**Kick-off: tracked crawler chassis for relining large pipes**

Contractors who reline sewers need a carrier that drives into the pipe, brings mortar to a lining head and lets the operator watch from outside. We are a small firm building to order, usually one machine per customer, about 30 a year. Set-up money is hard to win back, and customers must be able to repair the machine with hand tools. It is a mid-priced product: cost matters, but downtime in a pipe matters more.

**Work**
- Working bores are 1,100 to 1,200 mm. There it steadies itself against the crown with a set force of at least 200 N, and keeps contact over local height changes of 8 mm either way. One person may re-rig it between bores.
- It must also pass short lengths of 700 mm pipe, unbraced.
- Payload 50 kg. Speed at least 0.25 m/s. It climbs and holds on a 10% gradient, loaded and braced.
- Mortar: at least 5 litres a minute against 1 bar. The supply hose ends in a 1 inch ISO 7-1 pipe thread; our heads slip over a plain 63.5 mm tube.
- One person cleans out the mortar path within 30 minutes, without opening anything that must stay dry.

**Power and safety**
- 24 V on board, 90 minutes at a mean draw of 300 W. Nothing trails but the mortar hose.
- An emergency stop on the machine halts every drive.
- A dead machine is pulled out backwards by rope. Any one attachment must take 1,600 N, and that pull should be enough to move it.

**Size and surroundings**
- In transport no more than 1,100 mm long, 700 mm wide and 600 mm high, and no more than 100 kg, for the shaft hoist.
- Wet pipes, mortar splashes and hosing down, 0 to 40 °C.

Layout, materials, processes and suppliers are open.

**Design reasoning**

**What the pipe asks for**

I size for the limits: 100 kg of machine and 50 kg of payload weigh 1,470 N. With 300 N of brace force, the two sides of a round pipe carry about 2,000 N square to the wall. If rolling resistance is 15% of that, it takes 300 N, and the 10% gradient takes 147 N. The tracks must pull about 450 N together.

The first choice is how the tracks stand. Upright tracks are simpler to build. But with the tread's middle 271 mm from the centreline, the wall of a 1,150 mm bore slopes at asin(271/575) = 28°. A 65 mm upright tread would run on one edge, with 65 × tan 28° = 35 mm of air under the other. So both tracks lean in at the top by 28°, and the hull's sides lean with them. At 1,100 and 1,200 mm the wall is within 1.5° of that.

The price is paid in 700 mm pipe, where the outer knobs carry everything and the inner edge hangs 28 mm off the wall. An unbevelled wheel flange would clear that wall by only 1 mm. An 8.5 by 10.5 mm bevel makes it more than 6 mm, which the rubber may use up in part. How the knobs bear that over short stretches must be tested.

**Reaching the crown**

With the beam down, the rollers' tops stand at 502 mm. The crown lies at about 1,041 mm in the smallest working bore and 1,148 mm in the largest. A lift with 650 mm of stroke would need a closed rod at least that long, on a deck at 240 mm, so it would break the 600 mm height limit. I use two bought 100 mm actuators and put telescopic posts between rods and beam for work. Each post is a 25.4 × 3 mm aluminium tube with a 19 mm bar in it, and bolt holes give rises of 520, 570 and 620 mm. An aluminium clamp with one M5 screw grips the bar and stands on the tube's mouth; eased, it brakes the bar on its way down. In the narrow pipe and in transport the posts hang under the hull.

A rigid beam would not follow the pipe. An 8 mm rise over 100 mm passes in 0.36 s and asks for 22 mm/s; the lifts give 10. So each of three twin rollers rides on a slider with 20 mm of travel, over a 7.9 N/mm spring. Set at mid-travel, a spring gives 12.5 × 7.9 = 99 N, about 296 N for three. On the stops they give about 535 N, or under 300 N a lift with the beam's weight, against its rated 500 N.

Skidding rollers push each post sideways with 0.3 × 296 / 2 = 44.4 N. At the longest rise that acts 758 mm above the rod's guide: 34 N m on a 597 mm³ section, 57 MPa in the aluminium rod, and 102 MPa with the springs on their stops. The bought rod's alloy and the side load its guide can take aren't stated, so the supplier must confirm both. Stiffness is modest. I estimate 10 mm of bending and 7 mm of play at the top.

**Driving**

Half of 450 N at the track's 118 mm cord radius is 27 N m a side. Each gearmotor is rated at 35 N m and 22.5 rpm, which gives 0.28 m/s. A straight planetary unit on the axle's line would be at least 180 mm long and, leaning as it does, would come out through the hull's floor. A 10:1 worm stage turns the motor along the wall instead, behind an 8:1 planetary stage. This worm does not lock itself, so a 2 N m spring brake sits on the motor: 160 N m at the sprocket, more than the torque limiter lets through, where the gradient asks for 9.

A torque limiter slips at 60 N m, 65 at the top of its scatter, and the driver's current limit holds the motor to 54. Shaft, keys and hub are sized for 65. In the worst case one wheel carries a whole side, 1,140 N with the springs on their stops, while the machine skids round and pushes its tread sideways with 680 N. With the track's pull, the 20 mm shaft of 420 steel then takes about 154 N m of bending and 65 N m of torque at its bearing, about 210 MPa before notches. The shoulder there has no fillet in the model yet and can double that, so fillet, temper and fatigue life must be worked out before release.

Wheels are turned from cast nylon. At 60 of a kind a year, a mould would not pay. The drive wheel is two halves round a 33-pocket sprocket, so the endless track slides on sideways before the outer half closes it in. Steel sleeves take the hub screws' clamp, because nylon under a screw head creeps. The idler's axle moves 10 mm either way in a slot, and both its screws are turned from outside.

**Mortar through the middle**

Under the hull there are 32 mm, too few for a 63.5 mm tube, and on the deck the lifts are in the way. The tube therefore runs right through the hull, with its axis 80 mm above level ground. A plain tube would leave all the pushing to the supply pump, so an auger turns in it. Its 53 mm flight on a 22 mm shaft, with 50 mm pitch, sweeps about 0.086 litres a turn: 10 litres a minute at 120 rpm if full. That flow against 1 bar is 17 W, or 1.4 N m. Friction in mortar is the unknown, so the gearmotor gives 6 N m, and 15 in a jam.

The stainless tube is a sealed sleeve through the hull. Seals, bearings, motor and auger form one cartridge, which plugs the tube behind the inlet. For cleaning, the main switch is turned off and the motor's lead unwound; it lies round the motor in three and a half turns, under a hook-and-loop strap, and stays plugged in. One cross screw frees the auger's tip, and four M6 screws free the rest, which draws out backwards. That needs about 800 mm behind the machine. At the front the auger runs in a three-legged polyethylene bush, renewed from the mouth.

**Hull, power and wiring**

The hull is 3 mm S235, laser-cut, folded, welded and powder coated, with 6 mm doublers where axles and drives bolt on. No tooling is needed at 30 a year. Aluminium would be lighter, but the mass budget does not demand it. The deck is 2 mm steel with a folded channel under each lift; 500 N in the middle of one gives 22 N m / 456 mm³ = 49 MPa. Between the channels the deck is bare sheet, so the payload is screwed to four M8 pads, welded on over the channels beside the lifts.

The battery sits over the tube at the rear, in foam against the drives' heat. The drives' fuses, contactor, motor drivers and control board share an aluminium plate in front of it. Looms run in clips along the walls, and every lead to the deck has a service loop. The stop button cuts the contactor's coil, the brakes, the lifts' bridges and the camera's converter.

Assembly follows from that: weld and coat the hull; hang the posts; fit axles, gearmotors, wheels and tracks; slide in tube and cartridge; fit battery and boards through the top; close the deck; add the beam. Six screws reopen the deck.

**Check against the brief**

- Bores 1,100 to 1,200 mm: met; the lifts stand 30 to 37 mm out at their setting with the three nominal rises. Re-rigging by one person: to be tested; it means one M6 bolt a post between working bores, three when the posts come from under the hull, and lifting a beam of about 5 kg. The clamp on each bar, one more screw to turn, keeps the beam from dropping on fingers once the bolts are out; while it is being lifted, it can still fall back by one step of 50 mm. That hazard stays open: a catch that follows the bar upward must be designed.
- Set brace force: met, 268 N; the springs give 296 N, and the rollers' own weight takes about 28 N. Contact over 8 mm: met, with 10 mm either way, but where the crown is 8 mm higher each twin roller presses with only about 26 N until the lifts reset.
- 700 mm pipe: met on clearance; tread wear and rubber squash to be tested.
- Payload: to be tested. If the two pads on one channel had to take all 490 N, 30 mm from the walls, they would bend it with 245 × 0.03 = 7 N m. A lift's 300 N adds 13 N m, and a post skidding with its springs on their stops 80 × 0.91 / 2 = 36 N m: 56 N m / 456 mm³ = 123 MPa, under the steel's 235. Speed: met, 0.28 m/s at 24 V, and 0.25 down to about 21.6 V, where the pack is nearly empty. Gradient: to be tested; rated torque pulls 590 N against 450, which leaves 140 N for dragging the hose.
- Mortar flow and the 30-minute clean: to be tested. The hull stays shut. Unplugged, the motor's socket would lie open to the wet, so the lead is long enough to stay in it: drawn out, the motor needs 0.19 + 0.81 = 1.0 m from the clip on the rear wall, and has about 1.3 m. Hose thread: met. Tube end: to be tested with a head, since it is plain for only 27 mm, up to two screw heads on its underside, and the auger's tip stands 27 mm out of it. Bare, it can catch a hand, which is a miss: a switch must keep the auger still unless a head or guard is on, and how it is to feel every customer's head must be worked out.
- Run time: to be tested; 24 V × 24 Ah = 576 Wh against 450 Wh. Cells of 2.5 Ah would give 480 Wh, and a cold or aged pack loses more than that spare 6%. Under the deck's channel there is no room for a bigger case, so this one holds cells of 3 Ah. If cold or age takes a fifth, 461 Wh are left. Missed for a pack both cold and aged, with 0.8 × 461 = 369 Wh or 74 minutes: in winter an aged one must go down warm, and the buyer has yet to be asked whether that will do.
- Emergency stop: met. On the controller's 5 V the camera's two small steppers would stay live, so the camera has its own converter behind the stop button, which costs the picture during a stop.
- Recovery: met for the attachments; an M12 eye to DIN 580 carries 3,400 N in line with its shank. Moving the machine: to be tested. Turning both tracks against their limiters takes up to 2 × 65 / 0.118 = 1,102 N, which leaves 498 N; limiters that slip at up to 80 N m would leave only 240 N. By my 15%, an empty machine of 100 kg needs about 220 N to roll on the level, and a loaded one 300 N. The 498 N also cover the 450 N uphill, but only just the 0.15 × 2 × 1,140 + 147 = 489 N with the springs on their stops; a loaded pull uphill must still show it.
- Size: met, 975 × 605 × 502 mm. Mass: met on an estimate of 74 kg, to be weighed.
- Wet and hosing: missed for the camera, to be tested for the rest. The hull is sealed, and lifts and auger motor are bought jet-proof, to IP66. The camera has no stated water rating: a clear cover must be worked out that leaves room for its sweep and its lead, with the beam's front end only 20 mm above it.
- 40 °C: missed on paper, to be tested. I estimate 52 °C in the pack after 90 minutes of full drive, and the controller halves the power at 50 °C. A heat path from pack to hull must be worked out.
- Repair with hand tools: to be tested; running gear and auger are screwed on, but some bearings and seals are pressed in; for these, a hand puller or ready-pressed spares must be settled.
- Cost: not costed; parts and hours must be priced before release.

Nothing trails but the hose: met, with the battery, a radio receiver and a Wi-Fi camera. Their reach in a wet pipe is to be tested.

Not in the model below yet:
- holding up release: the auger's switch, the pack's heat path, the camera's cover, the posts' catch, the drive shaft's fillet.

design.py (build123d, millimetres) builds the pieces and their assembly, and ends with product, the parts list, where each made piece names the folder of its shop programs. Its other words: bodies: what moves as one, the first standing still; joins: how the copies of a body hold; joints: a tree, each at 0 in the pose drawn; stops: copies that meet at the end of a range; couples: gears, screws, belts and cables; rolls: how it runs on the floor; springs: their two ends; cables: drawn only; order: each copy with the way it comes from, and how far; show: about six seconds of the product at work; along: threaded on before the wire is fixed; carries: the load of its use; yearly: how many are made in a year; spec: the ratings, loads, sizes and flows of such a product; drives: what moves each axis; tools: tool points with their payload; tolerances: datums, sizes and fits that matter, by piece. Part 1 of 4:

FILE: design.py
"""Tracked in-pipe crawler: a sheet-steel hull on two leaning tracks, with a lifting brace beam and a feed auger."""

import math

from build123d import *


# X points to the camera end, Y to the left. On a side wall, v runs up the wall from the line of the
# end axles and w runs out along the axles, from the wall's outer face.
CAMBER = 28
SIN, COS, TAN = (f(math.radians(CAMBER)) for f in (math.sin, math.cos, math.tan))
SIDES = (1, -1)
CLEAR = {3: 3.4, 4: 4.5, 5: 5.5, 6: 6.6, 8: 9, 10: 10.5, 12: 13, 16: 16.5}
PITCH = {3: 0.5, 4: 0.7, 5: 0.8, 6: 1, 8: 1.25, 10: 1.5, 12: 1.75, 16: 2}
CLINCH_HOLE = {3: 4.2, 5: 6.4}
LEAD = 0.5  # lead-in chamfer of bores and shaft ends
SUNK = 0.1  # countersunk heads lie so far under their face

# Tracks
LINK, LINKS, TEETH = 22.5, 76, 33
TRACK_W, BAND_T, CLEAT_H, BAR_H = 65, 9, 10, 5
KNOBS, KNOB_W = 4, 12.5
LUG_W, LUG_R, LUG_DROP, LUG_FLANK = 22, 4.5, 7, 15
CORD_R = TEETH * LINK / (2 * math.pi)
WHEELBASE = (LINKS - TEETH) * LINK / 2

# Wheels
WHEEL_D, ROAD_D, WHEEL_W, WHEEL_GAP = 248, 192, 90, 10
RIM_H, RIM_W, RIM_R = 10, 11.5, 2
BEVEL_H, BEVEL_W = 8.5, 10.5  # the flanges' bevel keeps them off the wall in narrow pipes
GROOVE_W, GROOVE_H = 24, 30  # the groove's depth
TREAD_R = WHEEL_D / 2 - RIM_H
HALF_W = (WHEEL_W - GROOVE_W) / 2
TRACK_MID = WHEEL_GAP + WHEEL_W / 2
DISH_D, DISH_H, DISH_STEP = 70, 14, 1.5
WHEEL_BORE, WHEEL_FLOAT = 41, 0.8
RECESS_D, RECESS_H = 105, 22
RELIEF_D, RELIEF_PCD, RELIEFS = 32, 114, 6  # lightening holes in the sprocket
CAP_D, CAP_T, HUB_PCD = 84, 4, 56
HUB_SLEEVE, HUB_HOLE = (8.5, 12, WHEEL_W - 2 * RECESS_H), 12.2  # sleeves take the hub screws' clamp off the nylon
FACE_PCD, FACE_SCREWS, FACE_SINK = 162, 12, 11.4  # countersunk screws in the drive wheel's inner face
HUB_TURN = 2 * 360 / TEETH
SPROCKET_R, POCKET_R = TREAD_R - 1, LUG_R + 1
DRIVE_X, ROAD_X, ROAD_V = 227, 0, (ROAD_D - WHEEL_D) / 2
IDLER_X = DRIVE_X - WHEELBASE
AXLE_Y = 160
AXLE_Z = (TREAD_R + BAND_T + CLEAT_H) * COS - (TRACK_MID - TRACK_W / 2) * SIN

# Bearings, seals and circlips (bore, outside, width)
B6204, B6004, B6000 = (20, 47, 14), (20, 42, 12), (10, 26, 8)
SHAFT_SEAL, AUGER_SEAL, LIP_GRIP = (25, 35, 7), (20, 35, 7), 0.4
CLIP_20, CLIP_47 = (19, 23.6, 1.2), (42.5, 49.5, 1.75)
CLIP_GROOVE, BORE_GROOVE, SLEEVE_EDGE = 1.3, 1.85, 0.3
WHEEL_RING, ROLLER_RING = (47, 49, 12), (26, 27.5, 6)  # tolerance rings, whose waves are sprung 0.3 and follow the plastic as it swells; drawn plain and as fitted
RING_PRESS, RING_GRIP = 0.08, 0.02  # in the plastic, and on the bearing
HOUSING_O_RING, AXLE_O_RING, COVER_O_RING, O_RING_SEAT = (82, 2), (16, 3.55), (17, 2), 1.5  # bore, cord; the depth for a 2 mm cord
SCREW_O_RING, PLUG_O_RING = (10, 2), (54, 3)
BONDED_SEAL = (8.7, 14, 1)

# Hull
HULL_L, WALL_T, BEND_R = 578, 3, 3
TUB_L = HULL_L - 2 * WALL_T
KNUCKLE_V = -52
KEEL_Z = 32
FLOOR_Z = KEEL_Z + WALL_T
DECK_Z, DECK_T, SKIRT_H = 240, 2, 25
RIM_GAP, TUB_GAP, WALL_GAP = 5, 3, 1.2  # under the deck, which seats on the leaning walls, up to 1.1 lower or 1.4 higher as width and coat scatter
RIM_Z, TUB_TOP = DECK_Z - DECK_T - RIM_GAP, DECK_Z - DECK_T - TUB_GAP
GASKET_W, GASKET_H = 9, 7.5  # hollow D profile for gaps of 3 to 7
HATCH_L, HATCH_W, HATCH_R = 548, 148, 15
DECK_SCREW_X, DECK_SCREW_DROP = (-267, 0, 267), 12.5
DECK_SLOT_W, DECK_SLOT_L, DECK_SLOT_DROP = 6.5, 4, 1.25  # the screws start with the deck lying on its unsqueezed gasket, and draw it down the walls
LARGE_WASHER = (5.3, 15, 1.2)  # ISO 7093 M5
DOUBLER_T = 6
INNER_W = -WALL_T - DOUBLER_T
ROAD_PLATE_X, ROAD_PLATE_V = (-46, 30), (-45, 6)  # edges of the road wheel's doubler

# Track drive
SPIGOT_D, SPIGOT_W, NOSE_W = 55, -12, 18.5
FLANGE_D, FLANGE_T, FLANGE_PCD = 90, 8, 70
SHAFT_D, SLIP, SEAT_PRESS = 20, 0.03, 0.01
SEAT_W, COLLAR_W, SHAFT_IN, SHAFT_OUT = 9, 20, -70, 63.5
HUB_T, HUB_D, HUB_L, HUB_POCKET_D, HUB_POCKET_H = 12, 40, 56, 28, 12
KEY_W, KEY_L, KEY_SINK, KEYWAY_R = 6, 32, 3.5, 12.8  # DIN 6885 A 6 x 6
KEY_AT = (-46, 42)
WORM_V, WORM_W, PLANET_RATIO, WORM_RATIO = 40, -46, 8, 10
TRACK_RATED, TRACK_PEAK, TRACK_SLIP, SLIP_SCATTER = 35, 54, 60, 5  # N m; the limiter in the worm wheel slips just over what the driver's current limit gives
CAN_X, CAN_D, CAN_L, BRAKE_L = -72, 80, 120, 30

# Axles and tensioners
AXLE_THREAD, AXLE_TAIL, AXLE_FLANGE_D, AXLE_FLATS = 16, 36, 40, 36
AXLE_SCREW, AXLE_TAP, AXLE_FLOAT = 10, 20, 0.3
GUIDE_L, RING_POCKET_D, RING_POCKET_H = 8, 13.2, 2.6  # the idler axle's spigot in the slot, and the pocket for its screw's O-ring
SHIM_T, END_TAP = 3, 18
WASHER_D, WASHER_T = 33, 4
SLOT_BACK, SLOT_FORE, COVER_D = 10, 10, 66
COVER_FOAM_T, COVER_REBATE, COVER_POCKET_D, SEAL_RING_BORE = 2, 1.3, 21.5, 24.4
BLOCK_L, BLOCK_SIDE, BLOCK_TAP = 24, 35, 14
DRAW_W, DRAW_L = -36, 45  # the draw screw's place inside the wall, and its length
LUG_H = INNER_W - DRAW_W

# Lifts, beam and rollers
LIFT_X, STROKE, SCREW_LEAD = (128, -128), 100, 2
FOOT_L, FOOT_W, FOOT_T, FOOT_MID, FOOT_SINK = 112, 84, 5, 20, 6.8
FOOT_HOLES = [(FOOT_MID + x, y) for x in (-48, 48) for y in (-27, 27)]
CASE_HOLES = [(x, y) for x in (-15.5, 52) for y in (-13, 13)]
LIFT_Z = DECK_Z + FOOT_T
CASE_H, CASE_W, COLUMN_L, COLUMN_W, COLUMN_H, LID_H = 23, 42, 39, 38, 115, 5
LIFT_MOTOR_X, LIFT_MOTOR_D, LIFT_MOTOR_H, CLUSTER_X = 41, 41, 87, 22.5
ROD_D, PIN_H = 20, 172
STRIP_X, STRIP_W = -18, 14
BEAM_Z, BEAM_H, BEAM_T, PIN_HOLE = 444, 30, 12, 6.2
ROLLER_X = (256, 0, -256)
BRACE_TRAVEL = 20  # each twin roller rides on a spring between its discs; the brace is set at half of this
SLIDER_W, SLIDER_H, SLIDER_T, SLIDER_R = 20, 13, BEAM_T + 1, 2
SPRING_D, SPRING_WIRE, SPRING_COILS, SPRING_FREE, SPRING_L = 12.5, 1.8, 11, 51, 48.5  # 7.9 N/mm: 20 N fitted, 99 N as set, 179 N at the stop
WINDOW_W, WINDOW_R, SPRING_SLOT = SLIDER_W + 0.8, 1.5, SPRING_D + 1
LOBE_W, LOBE_TOP, LOBE_DROP, LOBE_R = 48, 20, 60.5, 20
CHEEK_D, CHEEK_T = 70, 3  # the cheeks hold a twin roller upright on the beam
STRAP_W, STRAP_T, STRAP_END, STRAP_PROUD = 16, 5, 10, 2
STRAP_SPAN = BEAM_Z - LIFT_Z - PIN_H
ROD_TIP = STRAP_SPAN - BEAM_H / 2 - 0.5  # above its pin, a rod ends close under the beam, so that the straps can't fold over
ROD_FLATS, ROD_FLAT_DROP = BEAM_T - 0.1, STRAP_END + 2
ROLLER_D, ROLLER_W, ROLLER_EDGE = 115, 22, 4
ROLLER_SPACER, ROLLER_LAND = (10.2, 14, 3), 2.6  # one spacer beside the cheek and one between a roller's two bearings, inside the land that locates it
ROLLER_PITCH = ROLLER_SPACER[2] + B6000[2]
ROLLER_BEARING_Y = [SLIDER_T / 2 + CHEEK_T + ROLLER_SPACER[2] + k * ROLLER_PITCH for k in (0, 1)]
ROLLER_END = ROLLER_BEARING_Y[1] + B6000[2]
ROLLER_Y = (ROLLER_BEARING_Y[0] + ROLLER_END - ROLLER_W) / 2
ROLLER_PIN_L = 2 * ROLLER_END - 0.6
MEMBER_L, MEMBER_W, MEMBER_H = 144, 132, 20
LOAD_PAD_SIDE, LOAD_PAD_H, LOAD_PAD_Y = 22, 12, 58  # fixings for the payload, beside the lifts' feet

# Two telescopic posts go between the lifts' rods and the beam, and carry the brace to the crown of the working bores, DN 1100 to 1200,
# where the treads lie flat on the wall. For transport and narrow pipes they are stowed under the bilges, as drawn
POST_RISES = (520, 570, 620)  # from the rod's pin to the straps' pin, for bores of 1100, 1150 and 1200
POST_D, POST_WALL, POST_SPAN, POST_END = 25.4, 3, 370, 25  # the tube, from hole to hole, and beyond each hole
POST_SOCKET_D, POST_SOCKET_L = ROD_D + 0.1, POST_END + ROD_TIP + 1.5
POST_BAR_D, POST_TAIL, POST_ROOT_R = 19, 75, 2
CLAMP_L, CLAMP_EAR, CLAMP_REACH, CLAMP_Y = 12, 15, 21, 15.5  # along the bar, across the ears, out to their ends, and out to the screw
CLAMP_PINCH = 0.04  # the clamp's bore is so much narrower than the bar, as its screw pinches it
STOW_DROP, STOW_W, STOW_LUG_R = POST_D / 2 + 1, -40, 10  # a stowed post's axis under the bilge, and inside the wall

# Camera and lamps
CAMERA_X, CAMERA_PAN, BALL_D, BALL_H, VISOR_W = 258, -22, 81, 83, 38
CAMERA_HOLES = [(0, -22), (0, 22)]
BOSS_TURN, BOSS_Z, BOSS_D, BOSS_R = 120, 10, 8, 47  # strain relief of the camera's lead
FRONT_LAMP_Z, FRONT_LAMP_D, FRONT_LAMP_L = 180, 57, 20
REAR_LAMP_X, REAR_LAMP_H, REAR_LAMP_D, REAR_LAMP_L = -238, 45, 62, 50
BRACKET_L, BRACKET_W, BRACKET_T = 46, 56, 2
BRACKET_HOLES, LAMP_HOLES = [(-14, -20), (-14, 20)], (-12, 12)
LEAD_X, LEAD_Y, LAMP_LEAD_X = 58, 62, -24
LEAD_HOLES = [(LIFT_X[0] + LEAD_X, LEAD_Y), *[(x + LEAD_X, -LEAD_Y) for x in LIFT_X], (REAR_LAMP_X + LAMP_LEAD_X, 0)]  # camera, front lift, rear lift, rear lamp
GROMMET_HOLE, GROMMET_GRIP, LEAD_D = 8, 0.3, 3.5

# Barrel and auger
BARREL_Z, BARREL_D, BARREL_T, BARREL_FRONT, BARREL_BACK = 80, 63.5, 3, 364, -400
BARREL_BORE = BARREL_D - 2 * BARREL_T
BARREL_FIT, TUBE_PLAY = 59.5, 0.2  # both ends are bored out to this size; the play a side of flange and collar on the raw tube, ISO 1127 D4
BARREL_FLANGE_D, BARREL_FLANGE_T, BARREL_PCD, BARREL_SEAT = 110, 10, 92, 1.5
COLLAR_SIDE, COLLAR_T, GASKET_T, GASKET_GAP = 84, 5, 1.5, 1.2  # the gasket as cut, and as squeezed
INLET_X, INLET_Z, PIPE_OD, PIPE_BORE = -336, 165, 33.7, 25
PIPE_D, PIPE_PITCH, PIPE_GAUGE, PIPE_THREAD, PIPE_TAPER = 33.25, 2.309, 10.4, 16.8, 1 / 16  # R1, ISO 7-1: gauge diameter, pitch, gauge length, useful thread, taper
ELBOW_ARM, ELBOW_BEND, NIPPLE_L = 38, 21, 120  # EN 10242 A1: from the middle to a socket's face and to its floor
PIPE_GRIP = 16.5  # the gauge length, and the turns with the wrench
CARTRIDGE_T, PLATE_T, GEARHEAD_PCD = 6, 9, 52  # the auger housing's flange, and the motor plate behind it
MOTOR_FACE = -CARTRIDGE_T - PLATE_T
GEARHEAD_D, GEARHEAD_PILOT, AUGER_RATIO = 62, 36, 25
AUGER_D, AUGER_TIP = 22, 391
FLIGHT_D, FLIGHT_T, FLIGHT_PITCH = 53, 3, 50
FLIGHT_TURNS, TIP_TURNS, FLIGHT_GAP = 13, 0.7, 0.8  # one helix, of which so many turns are left out at the wear bush

# The auger's bearings, seals and coupling, and the bush in the barrel's mouth
PLUG_L, PLUG_D, PLUG_LAND, WAIST_D = 50, BARREL_FIT - 0.3, 12, 55
PLUG_GROOVE_D, PLUG_GROOVE_W, PLUG_GROOVE_Z = 54.7, 4, 40
DRAIN_D, PLUG_DRAIN_Z, FLANGE_DRAIN_Z = 4, 29, 3.5
SPINDLE_TAIL, SPINDLE_SOCKET, GEARHEAD_SHAFT = -10, 12.3, 12
DOG_D, DOG_SLOT, DOG_DEPTH = 4, 4.1, 5
AUGER_ROOT, COUPLING_D, COUPLING_L, COUPLING_PLAY = 54, 14, 28, 0.5
COUPLING_Z = AUGER_ROOT + COUPLING_L / 2
MOUTH_L = 50  # from the mouth to the shoulder that the wear bush stands on
BUSH_Z = BARREL_FRONT - BARREL_BACK - MOUTH_L
TIP_JOURNAL, TIP_BORE, TIP_PLAY, BUSH_FLOAT = 18, 12, 0.1, 2
BUSH_BORE, BUSH_D, BUSH_L, BUSH_HUB = TIP_JOURNAL + 0.4, BARREL_FIT - 0.2, 25, 28
LEGS, LEG_W, LEG_R = 3, 10, 10
PEG_PITCH, PEG_L = 12, 12
TIP_SCREW_Z, TIP_SCREW_SUNK, TIP_SINK = AUGER_TIP - BARREL_BACK - 13, 1, 11

# Battery, boards and rear wall
BATTERY_X, BATTERY_L, BATTERY_W, BATTERY_H = -134, 170, 138, 86
TRAY_L, TRAY_W, TRAY_Z, THIN_T = 220, 150, 120, 2
JACKET_T, JACKET_L = 4, 158  # foam under and beside the pack keeps the track drives' heat from it
FOAM_T, PAD_T = 6, 4  # the pad on top of it, as cut and as squeezed
BATTERY_Z = TRAY_Z + JACKET_T
STRAP_SEAT, FRAME_X = 3, BATTERY_X + TRAY_L / 2
HOLD_DOWN_X, HOLD_DOWN_W, BATTERY_PLUG, CHARGE_PLUG, PLUG_H = 100, 30, (42, 66), (-42, 26), 6
PILLARS, PILLAR_L, PILLAR_AF = [(x, y) for x in (2, 260) for y in (-42, 42)], 130, 10
SHELF_X, SHELF_W, SHELF_T = (-12, 268), 144, 5
SHELF_Z = FLOOR_Z + PILLAR_L + SHELF_T
BOARD_AT, BOARD_L, BOARD_W, BOARD_T, STANDOFF_H = (188, 0), 124, 100, 1.6, 10
BOARD_HOLES = [(x * (BOARD_L / 2 - 5), y * (BOARD_W / 2 - 5)) for x in SIDES for y in SIDES]
SHELF_MODULES = {  # middle on the shelf, screw holes from there
    "track driver": ((65, 36), [(x, y) for x in (-27, 27) for y in (-28, 28)]),
    "motor fuses": ((108, 36), [(0, -30), (0, 30)]),
    "auger driver": ((92, -40), [(-20, -20), (20, 20)]),
    "contactor": ((44, -40), [(0, -25), (0, 25)]),
    "fuse holder": ((22, 36), [(0, -27), (0, 27)]),
    "branch fuses": ((19, -33), [(0, -30), (0, 30)]),
    "receiver": ((0, -2), [(0, -20), (0, 20)]),
    "tilt sensor": ((200, 61), [(-16, 0), (16, 0)]),
}
TRAY_MODULES = {name: ((-234, y), [(0, -16), (0, 16)]) for name, y in (("charge fuse", -44), ("charge diode", 44))}  # the same on the tray, behind the pack
MODULES = {**SHELF_MODULES, **TRAY_MODULES}
TRAY_NUTS = [(x + a, y + b) for (x, y), holes in TRAY_MODULES.values() for a, b in holes]
SOCKETS = {  # keyed sockets on the control board, alike only where the plugs may be swapped: x, y, turn
    "supply": (-53, -28, 90), "stop": (-53, -13, 90), "coil": (-53, -2, 90), "receiver": (-53, 11, 90), "track driver": (-53, 25, 90),
    "left motor": (-36, 43, 0), "auger driver": (-17, 43, 0), "tilt sensor": (0, 43, 0), "camera": (22, 43, 0), "pack": (12, 43, 0), "front lamp": (53, -6, 90),
    "right motor": (-36, -43, 0), "rear lamp": (-18, -43, 0), "rear lift": (6, -43, 0), "front lift": (34, -43, 0),
}
CLIP_X, CLIP_V, REAR_CLIP = (-75, -145), 88, (-64, 98)  # cable clips on both side walls, and outside the rear wall
EYE_THREAD, EYE_Y, EYE_Z, EYE_LUG_W, EYE_LUG_T = 12, 92, 54, 40, 15
REAR_PORTS = {  # y, z, hole
    "stop": (88, 146, 22.3), "switch": (86, 104, 22.3), "auger": (54, 168, 16.2), "antenna": (-34, 192, 6.5), "charge": (-105, 132, 16.2), "vent": (-62, 186, 12.2),
    **{f"eye {side}": (side * EYE_Y, EYE_Z, CLEAR[EYE_THREAD]) for side in SIDES},
    **{f"draw {side}": (side * (AXLE_Y + DRAW_W * COS), AXLE_Z + DRAW_W * SIN, CLEAR[8]) for side in SIDES},
}
M12_D, M12_SOCKET_H, M12_GRIP, M12_TAIL = 12, 13, 7, 10  # the auger motor's connector, M12x1 to IEC 61076-2-111
M12_OUTLET_Z, M12_OUTLET_L, M12_TURN = 30, 28, 35  # its angled plug leads the cable over the inlet's elbow
BASE = (Align.CENTER, Align.CENTER, Align.MIN)
TOP = (Align.CENTER, Align.CENTER, Align.MAX)


# Sketch helpers

def segments(points, closed=True):
    """A run of (start, end, middle of the arc or None). A third number on a point is a chamfer; with "R", a radius."""
    run = []
    for k, p in enumerate(points):
        here = Vector(p[0], p[1])
        if len(p) == 2:
            run.append((here, None))
            continue
        back, on = ((Vector(q[0], q[1]) - here).normalized() for q in (points[k - 1], points[(k + 1) % len(points)]))
        half = math.radians(back.get_angle(on)) / 2
        reach = p[2] / math.tan(half) if len(p) == 4 else p[2]
        middle = here + (back + on).normalized() * (p[2] / math.sin(half) - p[2]) if len(p) == 4 else None
        run += [(here + back * reach, None), (here + on * reach, middle)]
    pairs = zip(run, run[1:] + run[:1] * closed)
    return [(a, b, middle) for (a, _), (b, middle) in pairs if (b - a).length > 1e-6]


def outline(points, plane=Plane.XY):
    """The face inside such points."""
    edges = [Edge.make_three_point_arc(a, m, b) if m is not None else Edge.make_line(a, b) for a, b, m in segments(points)]
    face = Face(Wire(edges))
    return plane * (face if face.normal_at().Z > 0 else -face)


def half_section(points):
    """The same for a turned piece: radius and height."""
    return outline(points, Plane.XZ)


def folded(points, t, r, plane):
    """The section of a sheet with one face along the points and its thickness to their left; r is the inner bend radius."""
    ways = [(Vector(*b) - Vector(*a)).normalized() for a, b in zip(points, points[1:])]
    near, far = [], []
    for k, p in enumerate(points):
        a, b = ways[max(k - 1, 0)], ways[min(k, len(ways) - 1)]
        q = Vector(*p) + Vector(0, 0, t).cross(a + b) / (1 + a.dot(b))
        turn = a.cross(b).Z
        radii = () if abs(turn) < 1e-9 else (r + t, r) if turn > 0 else (r, r + t)
        near.append((*p, radii[0], "R") if radii else p)
        far.append((q.X, q.Y, radii[1], "R") if radii else (q.X, q.Y))
    return outline(near + far[::-1], plane)


def both_sides(points):
    """A half outline and its mirror image."""
    return points + [(-p[0], *p[1:]) for p in points[::-1]]


def on_circle(d, count=4, start=45):
    return [(d / 2 * math.cos(math.radians(start + k * 360 / count)), d / 2 * math.sin(math.radians(start + k * 360 / count))) for k in range(count)]


def wall_y(z, w=0):
    """Half the width at height z, w outside the wall."""
    return AXLE_Y - (z - AXLE_Z) * TAN + w / COS


def on_wall(side, x, v=0, w=0):
    """A frame on the left (1) or right (-1) wall: X forward, Z out along the axles."""
    return Location((x, side * (AXLE_Y - v * SIN + w * COS), AXLE_Z + v * COS + w * SIN), (side * (CAMBER - 90), 0, 0))


def on_rear_wall(y, z):
    """A frame on the rear wall's outer face: Y up, Z rearward."""
    return Location(Plane((-HULL_L / 2, y, z), x_dir=(0, -1, 0), z_dir=(-1, 0, 0)))


KNUCKLE = (AXLE_Y - KNUCKLE_V * SIN, AXLE_Z + KNUCKLE_V * COS)
KEEL = (KNUCKLE[0] - (KNUCKLE[1] - KEEL_Z) / TAN, KEEL_Z)
DECK_SCREW_V = (DECK_Z - DECK_T * SIN - AXLE_Z) / COS - DECK_SCREW_DROP


# Hull

def make_hull_tub():
    with BuildPart() as tub:
        right = [KEEL, KNUCKLE, (wall_y(TUB_TOP), TUB_TOP)]
        extrude(folded([(-y, z) for y, z in right[::-1]] + right, WALL_T, BEND_R, Plane.YZ), TUB_L / 2, both=True)
        for side in SIDES:
            with BuildSketch(Plane(on_wall(side, 0))):
                with Locations((DRIVE_X, 0)):
                    Circle(SPIGOT_D / 2 + 0.25)
                    with Locations(*on_circle(FLANGE_PCD)):
                        Circle(CLEAR[8] / 2)
                with Locations((ROAD_X, -side * ROAD_V)):
                    Circle(CLEAR[AXLE_THREAD] / 2)
                with Locations((IDLER_X + (SLOT_FORE - SLOT_BACK) / 2, 0)):
                    SlotCenterToCenter(SLOT_BACK + SLOT_FORE, CLEAR[AXLE_THREAD])
                with Locations(*[(x, -side * DECK_SCREW_V) for x in DECK_SCREW_X]):
                    Circle(CLINCH_HOLE[5] / 2)
            extrude(amount=-WALL_T, mode=Mode.SUBTRACT)
        with Locations(*[(x, y, FLOOR_Z) for x, y in PILLARS]):
            Hole(2.5, WALL_T)  # clinch studs
    return tub.part


def end_outline():
    """The hull's section, up to just under the deck."""
    top = DECK_Z - DECK_T - WALL_GAP
    return outline(both_sides([(*KEEL, BEND_R + WALL_T, "R"), (*KNUCKLE, BEND_R + WALL_T, "R"), (wall_y(top), top, DECK_T, "R")]))


def make_front_wall():
    with BuildPart() as wall:
        extrude(end_outline(), WALL_T)
        with Locations((0, BARREL_Z)):
            Hole(BARREL_D / 2 + 3)
        with Locations((0, FRONT_LAMP_Z)):
            Hole(8.25)
    return wall.part


def make_rear_wall():
    with BuildPart() as wall:
        extrude(end_outline(), WALL_T)
        with Locations((0, BARREL_Z)):
            Hole(BARREL_D / 2 + 0.5)
            with Locations(*on_circle(BARREL_PCD)):
                Hole(CLINCH_HOLE[5] / 2)
        for y, z, d in REAR_PORTS.values():
            with Locations((y, z)):
                Hole(d / 2)
    return wall.part


RIM_WIDTH = 2 * wall_y(RIM_Z, -WALL_T)


def make_hull_rim():
    """Welded into the top of the tub"""
    with BuildPart() as rim:
        with BuildSketch():
            Rectangle(TUB_L, RIM_WIDTH)
            RectangleRounded(HATCH_L, HATCH_W, HATCH_R, mode=Mode.SUBTRACT)
        extrude(amount=WALL_T)
    return rim.part


def make_deck_gasket():
    """Stuck under the deck round the hatch, with its ends bonded; the deck's weight nearly closes it. Z = 0 on its back; its hollow is not drawn"""
    out = 1 + GASKET_W / 2
    x, y = HATCH_L / 2 + out, HATCH_W / 2 + out
    path = outline(both_sides([(x, -y, HATCH_R + out, "R"), (x, y, HATCH_R + out, "R")])).outer_wire()
    with BuildPart() as gasket:
        sweep(outline(both_sides([(GASKET_W / 2, 0), (GASKET_W / 2, -GASKET_H, GASKET_W / 2 - 0.5, "R")]), Plane.YZ.shift_origin((0, y, 0))), path)
    return gasket.part


def make_hull_frame():
    """Stands across the tub between the road wheels' doublers and takes their moments; the barrel passes through it"""
    on_doubler = lambda v: tuple(on_wall(1, 0, v, INNER_W).position)[1:]
    foot = on_doubler(KNUCKLE_V + WALL_T)
    with BuildPart() as frame:
        bilge = (foot[0] - (foot[1] - FLOOR_Z) / TAN, FLOOR_Z, BEND_R + 1, "R")
        extrude(outline(both_sides([bilge, foot, on_doubler(ROAD_PLATE_V[1]), (TRAY_W / 2, BATTERY_Z)])), THIN_T)
        with Locations((0, BARREL_Z)):
            Hole(BARREL_D / 2 + 1.5)
        with Locations(*[(side * 100, FLOOR_Z) for side in SIDES]):
            Hole(5)  # drains
    return frame.part


def make_drive_doubler():
    with BuildPart() as plate:
        with BuildSketch():
            RectangleRounded(96, 84, 6)
        extrude(amount=DOUBLER_T)
        Hole(SPIGOT_D / 2 + 0.25)
        with Locations(*on_circle(FLANGE_PCD)):
            Hole(CLEAR[8] / 2)
    return plate.part


def make_road_doubler():
    with BuildPart() as plate:
        (x0, x1), (v0, v1) = ROAD_PLATE_X, ROAD_PLATE_V
        with BuildSketch():
            with Locations(((x0 + x1) / 2 - ROAD_X, (v0 + v1) / 2 - ROAD_V)):
                RectangleRounded(x1 - x0, v1 - v0, 6)
        extrude(amount=DOUBLER_T)
        Hole(CLEAR[AXLE_THREAD] / 2)
    return plate.part


def make_idler_doubler():
    with BuildPart() as plate:
        with BuildSketch():
            with Locations((3, 0)):
                RectangleRounded(64, 76, 6)
            with Locations(((SLOT_FORE - SLOT_BACK) / 2, 0)):
                SlotCenterToCenter(SLOT_BACK + SLOT_FORE, CLEAR[AXLE_THREAD], mode=Mode.SUBTRACT)
        extrude(amount=DOUBLER_T)
    return plate.part


def make_tension_lug():
    """Stands on the idler's doubler and backs the rear wall under the draw screw's head"""
    with BuildPart() as lug:
        extrude(outline(both_sides([(16, -LUG_H), (16, 12, 8, "R")])), DOUBLER_T)
        Hole(CLEAR[8] / 2)
    return lug.part


def make_tension_block():
    """Slides on the doubler. The idler's screw clamps it there; with that slack, the draw screw pulls it aft. Both are turned from outside"""
    with BuildPart() as block:
        Box(BLOCK_L, BLOCK_SIDE, BLOCK_SIDE, align=TOP)
        revolve(tapped(AXLE_SCREW, BLOCK_TAP), Axis.Z, mode=Mode.SUBTRACT)
        with Locations(Location((0, 0, -LUG_H), (0, 90, 0))):
            Hole(4)
    return block.part


def make_eye_lug():
    """Welded all round into the corner of floor and rear wall"""
    with BuildPart() as lug:
        extrude(outline(both_sides([(EYE_LUG_W / 2, FLOOR_Z - EYE_Z), (EYE_LUG_W / 2, EYE_LUG_W / 2, 10, "R")])), EYE_LUG_T)
        Hole(EYE_THREAD / 2)
    return lug.part


def make_stowage_lug():
    """Welded under the bilge; a stowed post hangs on two of them by its own bolts"""
    with BuildPart() as lug:
        extrude(outline(both_sides([(STOW_LUG_R, -STOW_DROP), (STOW_LUG_R, STOW_LUG_R, 6, "R")])), DOUBLER_T)
        Hole(CLEAR[6] / 2)
    return lug.part


COVER_OUTSIDE = [(COVER_D / 2, SHIM_T), (COVER_D / 2, COVER_REBATE), (AXLE_FLATS / 2, COVER_REBATE), (AXLE_FLATS / 2, 0)]
COVER_INSIDE = [(COVER_POCKET_D / 2, SHIM_T), (COVER_POCKET_D / 2, SHIM_T - O_RING_SEAT), (CLEAR[AXLE_THREAD] / 2, SHIM_T - O_RING_SEAT), (CLEAR[AXLE_THREAD] / 2, 0)]


def make_slot_cover():
    """Its boss carries the axle's clamp load; a foam ring under its brim seals round the slot, and an O-ring seals on the axle's flange."""
    with BuildPart() as cover:
        revolve(half_section(COVER_OUTSIDE + COVER_INSIDE[::-1]), Axis.Z)
    return cover.part


def make_cover_gasket():
    return make_sleeve(AXLE_FLATS, COVER_D, COVER_FOAM_T, 0)


def make_axle_ring():
    """Between the wall and a road wheel's axle; it sets the squeeze of the O-ring inside it."""
    return make_sleeve(SEAL_RING_BORE, AXLE_FLATS, SHIM_T, 0)


def make_battery_tray():
    """A saddle over the barrel."""
    with BuildPart() as tray:
        y = TRAY_W / 2
        extrude(folded([(y, FLOOR_Z), (y, TRAY_Z), (-y, TRAY_Z), (-y, FLOOR_Z)], THIN_T, THIN_T, Plane.YZ), TRAY_L / 2, both=True)
        with Locations((-HOLD_DOWN_X, 0, TRAY_Z), (HOLD_DOWN_X, 0, TRAY_Z)):
            Hole(CLINCH_HOLE[5] / 2, THIN_T)
        with Locations(*[(a - BATTERY_X, b, TRAY_Z) for a, b in TRAY_NUTS]):
            Hole(CLINCH_HOLE[3] / 2, THIN_T)
        with BuildSketch(Plane.XZ):
            with Locations((-50, 70), (50, 70)):
                RectangleRounded(70, 40, 10)
        extrude(amount=TRAY_W, both=True, mode=Mode.SUBTRACT)
    return tray.part


def make_battery_strap():
    with BuildPart() as strap:
        x, top = BATTERY_L / 2 - STRAP_SEAT + 0.3, JACKET_T + BATTERY_H + PAD_T
        right = [(x, top), (x, 0), (TRAY_L / 2, 0)]
        extrude(folded([(-a, z) for a, z in right[::-1]] + right, THIN_T, THIN_T, Plane.XZ), HOLD_DOWN_W / 2, both=True)
        with Locations((-HOLD_DOWN_X, 0, THIN_T), (HOLD_DOWN_X, 0, THIN_T)):
            Hole(CLEAR[5] / 2, THIN_T)
    return strap.part


def make_foam(length, width, t):
    with BuildPart() as foam:
        Box(length, width, t, align=BASE)
    return foam.part


def make_battery_pad():
    """Covers the pack; the strap squeezes it by a third."""
    return make_foam(JACKET_L, BATTERY_W, FOAM_T)


def make_battery_mat():
    return make_foam(JACKET_L, BATTERY_W, JACKET_T)


def make_battery_cheek():
    return make_foam(JACKET_L, BATTERY_H, JACKET_T)


def make_deck():
    with BuildPart() as deck:
        y = wall_y(DECK_Z, DECK_T)
        right = [(y + SKIRT_H * SIN, DECK_Z - SKIRT_H * COS), (y, DECK_Z)]
        extrude(folded(both_sides(right), DECK_T, DECK_T, Plane.YZ), HULL_L / 2, both=True)
        for side in SIDES:
            with BuildSketch(Plane(on_wall(side, 0, DECK_SCREW_V - DECK_SLOT_DROP))):
                with Locations(*[(x, 0) for x in DECK_SCREW_X]):
                    SlotCenterToCenter(DECK_SLOT_L, DECK_SLOT_W, rotation=90)
            extrude(amount=DECK_T, mode=Mode.SUBTRACT)
        with Locations((0, 0, DECK_Z)):
            with Locations(*[(x + a, b) for x in LIFT_X for a, b in FOOT_HOLES], *[(REAR_LAMP_X + a, b) for a, b in BRACKET_HOLES]):
                Hole(CLEAR[5] / 2, DECK_T)
            with Locations(*[(CAMERA_X + a, b) for a, b in CAMERA_HOLES]):
                Hole(CLEAR[4] / 2, DECK_T)
            with Locations(*LEAD_HOLES):
                Hole(GROMMET_HOLE / 2, DECK_T)
    return deck.part


def make_load_pad():
    """Welded on the deck over a channel. Its M8 thread ends on the sheet, so that the hull stays shut"""
    with BuildPart() as pad:
        Box(LOAD_PAD_SIDE, LOAD_PAD_SIDE, LOAD_PAD_H, align=BASE)
        Hole(4)
    return pad.part


def make_cross_member():
    """A channel, spot welded under the deck below each lift"""
    with BuildPart() as member:
        x = MEMBER_W / 2
        extrude(folded([(x, -MEMBER_H), (x, 0), (-x, 0), (-x, -MEMBER_H)], THIN_T, THIN_T, Plane.XZ), MEMBER_L / 2, both=True)
        with Locations(*[(x - FOOT_MID, y) for x, y in FOOT_HOLES]):
            Hole(CLINCH_HOLE[5] / 2, THIN_T)
        with Locations(*[(LEAD_X - FOOT_MID, side * LEAD_Y) for side in SIDES]):
            Hole(GROMMET_HOLE / 2, THIN_T)
    return member.part


# Running gear. Turned pieces have their contours as lists of radius and height, which the lathe programs share.

def rim_contour(d):
    """A wheel from its face over the flange and the tread to the groove."""
    r = d / 2
    return [(r - BEVEL_H, 0, RIM_R, "R"), (r, BEVEL_W), (r, RIM_W, SLEEVE_EDGE), (r - RIM_H, RIM_W, 1, "R"), (r - RIM_H, HALF_W, 1)]


def dish_contour(d, h):
    """A stepped dish in a wheel's face, from its mouth to its floor."""
    return [(d / 2, 0, 1), (d / 2, h / 2), (d / 2 - DISH_STEP, h / 2), (d / 2 - DISH_STEP, h, 1, "R")]


def turned_over(points, height=WHEEL_W):
    return [(r, height - z, *corner) for r, z, *corner in points]


SEAT_DEPTH = B6204[2] + WHEEL_FLOAT / 2
SEAT_R = (WHEEL_RING[1] - RING_PRESS) / 2
INNER_SEAT = [(SEAT_R, 0, 1), (SEAT_R, SEAT_DEPTH), (WHEEL_BORE / 2, SEAT_DEPTH, LEAD)]
OUTER_SEAT = turned_over(dish_contour(DISH_D, DISH_H)) + turned_over(INNER_SEAT, WHEEL_W - DISH_H)


def make_spool(d):
    with BuildPart() as spool:
        half = rim_contour(d) + [(d / 2 - RIM_H - GROOVE_H, HALF_W)]
        revolve(half_section(half + turned_over(half[::-1]) + OUTER_SEAT + INNER_SEAT[::-1]), Axis.Z)
    return spool.part


def make_idler():
    return make_spool(WHEEL_D)


def make_road_wheel():
    return make_spool(ROAD_D)


HALF_BORE = dish_contour(RECESS_D, RECESS_H) + [(HUB_D / 2, RECESS_H, LEAD), (HUB_D / 2, HALF_W, LEAD)]
FACE_HOLES = on_circle(FACE_PCD, FACE_SCREWS, 0)


def make_drive_wheel_half():
    with BuildPart() as half:
        revolve(half_section(rim_contour(WHEEL_D) + HALF_BORE[::-1]), Axis.Z)
        with Locations(*on_circle(HUB_PCD, start=0)):
            Hole(HUB_HOLE / 2)
    return half.part


def make_inner_wheel_half():
    """The sprocket is screwed to it."""
    with BuildPart() as half:
        add(make_drive_wheel_half())
        with Locations(*[Location((x, y, 0), (180, 0, 0)) for x, y in FACE_HOLES]):
            CounterSinkHole(CLEAR[5] / 2, FACE_SINK / 2, counter_sink_angle=90)
    return half.part


def make_hub_sleeve():
    return make_sleeve(*HUB_SLEEVE)


def lug_outline(r, root):
    """A track lug, or the sprocket's pocket for it: round-nosed, from the band at x = root toward -x."""
    flank, nose = math.radians(LUG_FLANK), -LUG_DROP - r
    width = lambda x: r / math.cos(flank) + (x + LUG_DROP) * math.tan(flank)
    return [(root, width(root)), (nose, width(nose), r, "R"), (nose, -width(nose), r, "R"), (root, -width(root))]


def make_sprocket():
    with BuildPart() as sprocket:
        with BuildSketch():
            Circle(SPROCKET_R)
            with PolarLocations(TREAD_R, TEETH):
                add(outline(lug_outline(POCKET_R, 0)), mode=Mode.SUBTRACT)
        extrude(amount=GROOVE_W)
        Hole(HUB_D / 2)
        chamfer(sprocket.edges().filter_by(GeomType.CIRCLE).filter_by(lambda e: abs(e.radius - HUB_D / 2) < 0.01), LEAD)
        with Locations(*on_circle(HUB_PCD, start=0)):
            Hole(HUB_HOLE / 2)
        with Locations(*on_circle(RELIEF_PCD, RELIEFS, 0)):
            Hole(RELIEF_D / 2)
        with Locations(*FACE_HOLES):
            Hole(2.5)
    return sprocket.part


def make_hub_cap():
    with BuildPart() as cap:
        Cylinder(CAP_D / 2, CAP_T, align=BASE)
        with Locations(*on_circle(HUB_PCD, start=0)):
            Hole(CLEAR[8] / 2)
    return cap.part


HUB_OUTSIDE = [(CAP_D / 2, 0, LEAD), (CAP_D / 2, HUB_T, LEAD), (HUB_D / 2 - SLIP, HUB_T), (HUB_D / 2 - SLIP, HUB_L, 1)]
HUB_INSIDE = [(HUB_POCKET_D / 2, HUB_L, LEAD), (HUB_POCKET_D / 2, HUB_L - HUB_POCKET_H), (SHAFT_D / 2, HUB_L - HUB_POCKET_H), (SHAFT_D / 2, 0, 0.8)]


def make_drive_hub():
    with BuildPart() as hub:
        revolve(half_section(HUB_OUTSIDE + HUB_INSIDE), Axis.Z)
        Box(KEYWAY_R, KEY_W, HUB_L, align=(Align.MIN, Align.CENTER, Align.MIN), mode=Mode.SUBTRACT)
        with Locations(*on_circle(HUB_PCD, start=0)):
            Hole(4)
    return hub.part


BEARING_W = SEAT_W - B6204[2]
JOURNAL_R = (SHAFT_D + SEAT_PRESS) / 2
SHAFT_INNER = [(SHAFT_D / 2 - SLIP / 2, SHAFT_IN, 1), (SHAFT_D / 2 - SLIP / 2, BEARING_W - CLIP_GROOVE), (JOURNAL_R, BEARING_W), (JOURNAL_R, SEAT_W), (SHAFT_SEAL[0] / 2, SEAT_W, LEAD)]
SHAFT_OUTER = [(SHAFT_SEAL[0] / 2, COLLAR_W, 0.8), (SHAFT_D / 2 - SLIP / 2, COLLAR_W, 0.6, "R"), (SHAFT_D / 2 - SLIP / 2, SHAFT_OUT, 1)]
TAP_RUN = 5  # the drill goes on so far past a blind thread


def tapped(d, depth):
    """A blind thread from z = 0 downward, with the drilled hole under it."""
    core = round(d - PITCH[d] + 0.01, 1) / 2
    return half_section([(0, 0), (d / 2, 0), (d / 2, -depth), (core, -depth), (core, -depth - TAP_RUN), (0, -depth - TAP_RUN - 0.6 * core)])


def make_drive_shaft():
    with BuildPart() as shaft:
        revolve(half_section([(0, SHAFT_IN)] + SHAFT_INNER + SHAFT_OUTER + [(0, SHAFT_OUT)]), Axis.Z)
        with BuildSketch(Plane.XY.offset(BEARING_W)):
            Circle(SHAFT_D)
            Circle(CLIP_20[0] / 2, mode=Mode.SUBTRACT)
        extrude(amount=-CLIP_GROOVE, mode=Mode.SUBTRACT)
        revolve(Pos(0, 0, SHAFT_OUT) * tapped(8, END_TAP), Axis.Z, mode=Mode.SUBTRACT)
        with BuildSketch(Plane.YZ.offset(SHAFT_D / 2 - KEY_SINK)):
            with Locations(*[(0, w) for w in KEY_AT]):
                SlotOverall(KEY_L, KEY_W, rotation=90)
        extrude(amount=KEY_W, mode=Mode.SUBTRACT)
    return shaft.part


HOUSING_BACK = [(SPIGOT_D / 2 - SLIP, SPIGOT_W, 0.8), (SPIGOT_D / 2 - SLIP, 0), (HOUSING_O_RING[0] / 2, 0), (HOUSING_O_RING[0] / 2, O_RING_SEAT), (FLANGE_D / 2, O_RING_SEAT, LEAD)]
HOUSING_FRONT = [(FLANGE_D / 2, FLANGE_T, LEAD), (SPIGOT_D / 2 - 1, FLANGE_T), (SPIGOT_D / 2 - 1, NOSE_W, 1)]
HOUSING_INSIDE = [(B6204[1] / 2, SPIGOT_W, 0.8), (B6204[1] / 2, SEAT_W), (WHEEL_BORE / 2, SEAT_W), (WHEEL_BORE / 2, SEAT_W + 1),
                  (SHAFT_SEAL[1] / 2, SEAT_W + 1), (SHAFT_SEAL[1] / 2, NOSE_W, 0.8)]


def make_bearing_housing():
    with BuildPart() as housing:
        revolve(half_section(HOUSING_BACK + HOUSING_FRONT + HOUSING_INSIDE[::-1]), Axis.Z)
        with Locations((0, 0, BEARING_W)):
            Cylinder(CLIP_47[1] / 2, BORE_GROOVE, align=TOP, mode=Mode.SUBTRACT)
        with Locations(*on_circle(FLANGE_PCD)):
            Hole(CLEAR[8] / 2)
    return housing.part


AXLE_END = WHEEL_GAP + WHEEL_W - DISH_H
AXLE_TIP = AXLE_END + AXLE_FLOAT  # the washer seats on the axle, not on the bearing
AXLE_FACE = [(AXLE_THREAD / 2, SHIM_T), (AXLE_FLANGE_D / 2, SHIM_T, LEAD)]
AXLE_INNER, IDLER_INNER = ([(AXLE_THREAD / 2, -tail, lead)] + AXLE_FACE for tail, lead in ((AXLE_TAIL, 1.5), (GUIDE_L, 1)))
AXLE_OUTER = [(AXLE_FLANGE_D / 2, WHEEL_GAP - 1.5, LEAD), (13.5, WHEEL_GAP - 1.5), (13.5, WHEEL_GAP), (B6204[0] / 2, WHEEL_GAP, 0.6, "R"), (B6204[0] / 2, AXLE_TIP, 0.8)]
IDLER_POCKET = [(RING_POCKET_D / 2, AXLE_TIP, SLEEVE_EDGE), (RING_POCKET_D / 2, AXLE_TIP - RING_POCKET_H), (CLEAR[AXLE_SCREW] / 2, AXLE_TIP - RING_POCKET_H)]


def make_stub_axle():
    with BuildPart() as axle:
        revolve(half_section([(0, -AXLE_TAIL)] + AXLE_INNER + AXLE_OUTER + [(0, AXLE_TIP)]), Axis.Z)
        revolve(Pos(0, 0, AXLE_TIP) * tapped(AXLE_SCREW, AXLE_TAP), Axis.Z, mode=Mode.SUBTRACT)
        with Locations(*[(0, side * AXLE_FLATS, 0) for side in SIDES]):
            Box(AXLE_FLANGE_D, AXLE_FLATS, WHEEL_GAP, align=BASE, mode=Mode.SUBTRACT)
    return axle.part


def make_idler_axle():
    """Hollow: the screw in the wheel's middle goes through it into the tension block."""
    with BuildPart() as axle:
        revolve(half_section([(CLEAR[AXLE_SCREW] / 2, -GUIDE_L)] + IDLER_INNER + AXLE_OUTER + IDLER_POCKET), Axis.Z)
    return axle.part


def make_sleeve(bore, outside, length, edge=SLEEVE_EDGE):
    with BuildPart() as sleeve:
        Cylinder(outside / 2, length, align=BASE)
        Hole(bore / 2)
        if edge:
            chamfer(sleeve.edges().filter_by(GeomType.CIRCLE), edge)
    return sleeve.part


WHEEL_SPACER = (21.5, 26.5, WHEEL_W - DISH_H - 2 * B6204[2])


def make_wheel_spacer():
    return make_sleeve(*WHEEL_SPACER)

WASHER_OUTSIDE = [(13.5, 0), (13.5, 1), (WASHER_D / 2, 1), (WASHER_D / 2, WASHER_T)]


def make_axle_washer():
    with BuildPart() as washer:
        revolve(half_section([(CLEAR[AXLE_SCREW] / 2, 0)] + WASHER_OUTSIDE + [(CLEAR[AXLE_SCREW] / 2, WASHER_T)]), Axis.Z)
    return washer.part


def link_places():
    """Each link of the track on the band's inner face, X outward; the drive wheel's centre is the origin."""
    arc, places = math.pi * CORD_R, []
    for k in range(LINKS):
        s = (k * LINK + arc / 2) % (LINKS * LINK)
        rear, s = divmod(s, arc + WHEELBASE)
        angle = math.degrees(min(s, arc) / CORD_R) - 90 + 180 * rear
        run = max(s - arc, 0)
        places.append(Pos(run - WHEELBASE if rear else -run, 0) * Rot(0, 0, angle) * Pos(TREAD_R, 0))
    return places


def make_track():
    cleat = lambda h: outline([(BAND_T - 1, -6.5), (BAND_T + h, -6.5 + 0.25 * (h + 1)), (BAND_T + h, 6.5 - 0.25 * (h + 1)), (BAND_T - 1, 6.5)])
    with BuildPart() as track:
        with BuildSketch():
            with Locations((-WHEELBASE / 2, 0)):
                SlotCenterToCenter(WHEELBASE, 2 * (TREAD_R + BAND_T))
                SlotCenterToCenter(WHEELBASE, 2 * TREAD_R, mode=Mode.SUBTRACT)
            add([place * cleat(BAR_H) for place in link_places()])
        extrude(amount=TRACK_W / 2, both=True)
        knobs = [Pos(0, 0, k * (TRACK_W - KNOB_W) / (KNOBS - 1) - TRACK_W / 2) * place * cleat(CLEAT_H) for k in range(KNOBS) for place in link_places()]
        extrude(knobs, KNOB_W)
        extrude([Pos(0, 0, -LUG_W / 2) * place * outline(lug_outline(LUG_R, 1)) for place in link_places()], LUG_W)
    return track.part


# Track gearmotor, a bought unit, in the wall's frame

WORM_PLANE = Plane((0, WORM_V, WORM_W), x_dir=(0, 1, 0), z_dir=(-1, 0, 0))
BOX_TAP = 16
TRACK_TIES, TRACK_TIE_GRIP = [(-33, 0), (33, 0)], 9
PLANET_R, PLANET_L, SUN_R, SUN_L = 28, 18, 6, 12
BOX_END, QUILL_R, CONE_R, CONE_NECK = -76, 15, (22, 20), 18
DISC_D, DISC_T, DISC_RISE, LIMITER_NUT_D, LIMITER_NUT_H = 50, 2, 0.5, 45, 7
TONGUE_W, TONGUE_R, DISC_W = 5, 13, BOX_END - 1
LIMITER_NUT_W = DISC_W - 2 * (DISC_T + DISC_RISE)


def make_right_gearbox():
    with BuildPart() as box:
        revolve(half_section([(0, INNER_W), (42, INNER_W, 1), (42, -66, 4, "R"), (30, -66), (30, BOX_END, 3, "R"), (0, BOX_END)]), Axis.Z)
        with Locations(WORM_PLANE):
            Cylinder(21, 100)
            with Locations((0, 0, 50)):
                Cylinder(CAN_D / 2, -CAN_X - 50, align=BASE)
            with Locations(*[(0, w, -CAN_X) for w, _ in TRACK_TIES]):
                Cylinder(2.5, TRACK_TIE_GRIP + 2, align=TOP, mode=Mode.SUBTRACT)
            with Locations((0, 0, -CAN_X)):
                Cylinder(PLANET_R, PLANET_L, align=TOP, mode=Mode.SUBTRACT)
            Cylinder(11, 84, mode=Mode.SUBTRACT)
            with Locations((0, 0, -47)):
                Cylinder(6.05, 120, align=BASE, mode=Mode.SUBTRACT)
        revolve(half_section([(0, INNER_W), (SPIGOT_D / 2, INNER_W), (SPIGOT_D / 2, SPIGOT_W - 1), (QUILL_R + 0.05, SPIGOT_W - 1), (QUILL_R + 0.05, WORM_W + 11), (35, WORM_W + 11),
                              (35, WORM_W - 11), (CONE_NECK + 0.05, WORM_W - 11), (CONE_NECK + 0.05, BOX_END), (0, BOX_END)]), Axis.Z, mode=Mode.SUBTRACT)
        with Locations(*[(x, y, INNER_W) for x, y in on_circle(FLANGE_PCD)]):
            Hole(4, BOX_TAP)
    return box.part


def make_left_gearbox():
    with BuildPart() as box:
        add(make_right_gearbox())
        mirror(about=Plane.XZ, mode=Mode.REPLACE)
    return box.part


def limiter_cone(side):
    """One of the two cones that grip the worm wheel, from its back to its nose."""
    return [(CONE_R[0], WORM_W + side * 10.9), (CONE_R[0], WORM_W + side * 8), (CONE_R[1], WORM_W + side * 0.5)]


def make_worm_wheel():
    """A bronze ring between the torque limiter's cones."""
    with BuildPart() as wheel:
        revolve(half_section([(31, WORM_W + 8, 1), (31, WORM_W - 8, 1), *limiter_cone(-1)[1:], *limiter_cone(1)[:0:-1]]), Axis.Z)
    return wheel.part


def make_limiter_shaft():
    """The gearbox's hollow steel shaft, with the fixed cone and the keyway."""
    with BuildPart() as shaft:
        cone, end = limiter_cone(1), LIMITER_NUT_W - LIMITER_NUT_H
        revolve(half_section([(SHAFT_D / 2, -14, LEAD), (QUILL_R, -14), (QUILL_R, cone[0][1]), *cone, (QUILL_R, cone[-1][1]), (QUILL_R, end), (SHAFT_D / 2, end)]), Axis.Z)
        Box(KEYWAY_R, KEY_W, -end, align=(Align.MIN, Align.CENTER, Align.MAX), mode=Mode.SUBTRACT)
        with Locations((0.1 - TONGUE_R, 0, WORM_W)):
            Box(QUILL_R, TONGUE_W + 0.1, -end, align=(Align.MAX, Align.CENTER, Align.MAX), mode=Mode.SUBTRACT)
    return shaft.part


def make_limiter_cone():
    """Two disc springs under a ring nut press it into the worm wheel. Its tongue slides in the hollow shaft's groove, so that no slip drags the nut round."""
    with BuildPart() as sleeve:
        cone, bore = limiter_cone(-1), QUILL_R + 0.05
        revolve(half_section([(bore, DISC_W), (CONE_NECK, DISC_W), (CONE_NECK, cone[0][1]), *cone, (bore, cone[-1][1])]), Axis.Z)
        with Locations((-TONGUE_R, 0, DISC_W)):
            Box(3, TONGUE_W, cone[-1][1] - DISC_W, align=(Align.MAX, Align.CENTER, Align.MIN))
    return sleeve.part


def make_limiter_discs():
    """Two disc springs, rim to rim, as the nut has set them."""
    with BuildPart() as discs:
        bore, r, high = QUILL_R + 0.25, DISC_D / 2, DISC_T + DISC_RISE
        lower = [(r - 1, high), (bore, DISC_T), (bore, 0), (bore + 1, 0), (r, DISC_RISE)]
        revolve(half_section(lower + turned_over(lower[:0:-1], 2 * high)), Axis.Z)
    return discs.part


def make_limiter_nut():
    with BuildPart() as nut:
        add(make_sleeve(2 * QUILL_R, LIMITER_NUT_D, LIMITER_NUT_H))
        with PolarLocations(LIMITER_NUT_D / 2, 4):
            Box(4, 5, LIMITER_NUT_H, align=BASE, mode=Mode.SUBTRACT)
    return nut.part


def make_track_worm():
    """A quick worm of several starts, with the planet carrier on its end; z = 0 at the motor's face."""
    with BuildPart() as worm:
        add(make_stepped([(6, -118), (10, -113.9), (6, -110), (8.8, -92), (6, -52), (10, -34), (6, -30.1), (PLANET_R - 0.1, 0.1 - PLANET_L), (0, -2)]))
        Hole(SUN_R + 0.2, SUN_L + 1)
    return worm.part


def make_track_armature():
    """Sun gear, armature, commutator, brake disc and encoder magnet on one shaft; z = 0 at the motor's face."""
    return make_stepped([(SUN_R, -SUN_L), (25, 12), (13, CAN_L - 30), (6, CAN_L - 12), (26, CAN_L + 6), (6, CAN_L + 12), (12, CAN_L + BRAKE_L + 3), (0, CAN_L + BRAKE_L + 8)])


def make_track_motor():
    with BuildPart() as can:
        revolve(half_section([(6.05, 0), (CAN_D / 2, 0), (CAN_D / 2, CAN_L, 1), (6.05, CAN_L), (6.05, CAN_L - 8), (30, CAN_L - 8), (30, CAN_L - 30), (25.6, CAN_L - 30),
                              (25.6, 12), (30, 12), (30, 5), (6.05, 5)]), Axis.Z)
        with Locations(*TRACK_TIES):
            Hole(2.6)
    return can.part


def make_track_brake():
    """Spring-applied brake, with the encoder under its cap."""
    with BuildPart() as brake:
        revolve(half_section([(28, 0), (37, 0), (37, BRAKE_L, 2), (24, BRAKE_L), (24, BRAKE_L + 14, 2), (0, BRAKE_L + 14), (0, BRAKE_L + 11),
                              (14, BRAKE_L + 11), (14, BRAKE_L), (7, BRAKE_L), (7, 12.3), (28, 12.3)]), Axis.Z)
        with Locations(*TRACK_TIES):
            Hole(2.6)
    return brake.part


# Lifts, beam and rollers

def make_lift_foot():
    with BuildPart() as foot:
        with BuildSketch():
            with Locations((FOOT_MID, 0)):
                RectangleRounded(FOOT_L, FOOT_W, 2)
        extrude(amount=FOOT_T)
        with Locations(*FOOT_HOLES):
            Hole(CLEAR[5] / 2)
        with Locations(*[Location((x, y, 0), (180, 0, 0)) for x, y in CASE_HOLES]):
            CounterSinkHole(CLEAR[3] / 2, FOOT_SINK / 2, counter_sink_angle=90)
    return foot.part


CASE_TAP, LIFT_TIE_GRIP, MAGNET_TOP = 9, 4.5, 55
CASE_SEAM, SEAM = 5, 0.5
COLUMN_TIES, LIFT_MOTOR_TIES = [(x * 16, y * 15.5) for x in SIDES for y in SIDES], [(0, -15.5), (0, 15.5)]
CASE_TIES = COLUMN_TIES + [(LIFT_MOTOR_X, y) for _, y in LIFT_MOTOR_TIES]


def case_outline(inset=0):
    y = CASE_W / 2 - inset
    back, front = inset - 22, LIFT_MOTOR_X + y
    return outline([(back, -y, 4 - inset, "R"), (front, -y, 14 - inset, "R"), (front, y, 14 - inset, "R"), (back, y, 4 - inset, "R")])


def make_lift_gear_case():
    with BuildPart() as case:
        extrude(case_outline(), CASE_H)
        with BuildSketch(Plane.XY.offset(CASE_SEAM)):  # seam of the lid
            add(case_outline(-1))
            add(case_outline(SEAM), mode=Mode.SUBTRACT)
        extrude(amount=2 * SEAM, mode=Mode.SUBTRACT)
        chamfer(case.edges().group_by(Axis.Z)[-1], 0.5)
        with BuildSketch(Plane.XY.offset(3)):  # gear room
            Circle(17.8)
            with Locations((CLUSTER_X + 6, 0)):
                SlotCenterToCenter(12, 31)
        extrude(amount=14, mode=Mode.SUBTRACT)
        for x, r in ((0, 4.05), (LIFT_MOTOR_X, 2.05)):
            with Locations((x, 0, 10)):
                Cylinder(r, CASE_H, align=BASE, mode=Mode.SUBTRACT)
        with Locations((CLUSTER_X, 0, 3)):
            Cylinder(1.5, 14, align=BASE)
        with Locations(*CASE_HOLES):
            Cylinder(1.5, CASE_TAP, align=BASE, mode=Mode.SUBTRACT)
        with Locations(*[(x, y, CASE_H) for x, y in CASE_TIES]):
            Hole(1.5, LIFT_TIE_GRIP + 1)
    return case.part


def column_outline():
    x, y = COLUMN_L / 2, COLUMN_W / 2
    half = [(x, -y, 4, "R"), (x, y, 4, "R"), (11, y), (10, y - 1), (3, y - 1), (2, y), (-2, y), (-3, y - 1), (-10, y - 1), (-11, y)]
    return outline(half + [(-p[0], -p[1], *p[2:]) for p in half])


def make_lift_column():
    with BuildPart() as column:
        extrude(column_outline(), COLUMN_H)
        with BuildSketch():  # guide for the nut, and a slot for the switch strip
            Rectangle(26.4, 26.4)
            with Locations((STRIP_X, 0)):
                Rectangle(6, STRIP_W - 2, align=(Align.MIN, Align.CENTER))
                Rectangle(1.1, STRIP_W + 0.1, align=(Align.MIN, Align.CENTER))
            with Locations(*COLUMN_TIES):
                Circle(1.6)
        extrude(amount=COLUMN_H, mode=Mode.SUBTRACT)
    return column.part


def make_lift_cap():
    with BuildPart() as cap:
        extrude(column_outline(), LID_H)
        chamfer(cap.edges().group_by(Axis.Z)[-1], 0.6)
        Cylinder(13, LID_H + 2, align=BASE)
        Hole(ROD_D / 2 + 0.05)
        with Locations(*COLUMN_TIES):
            Hole(1.6)
    return cap.part
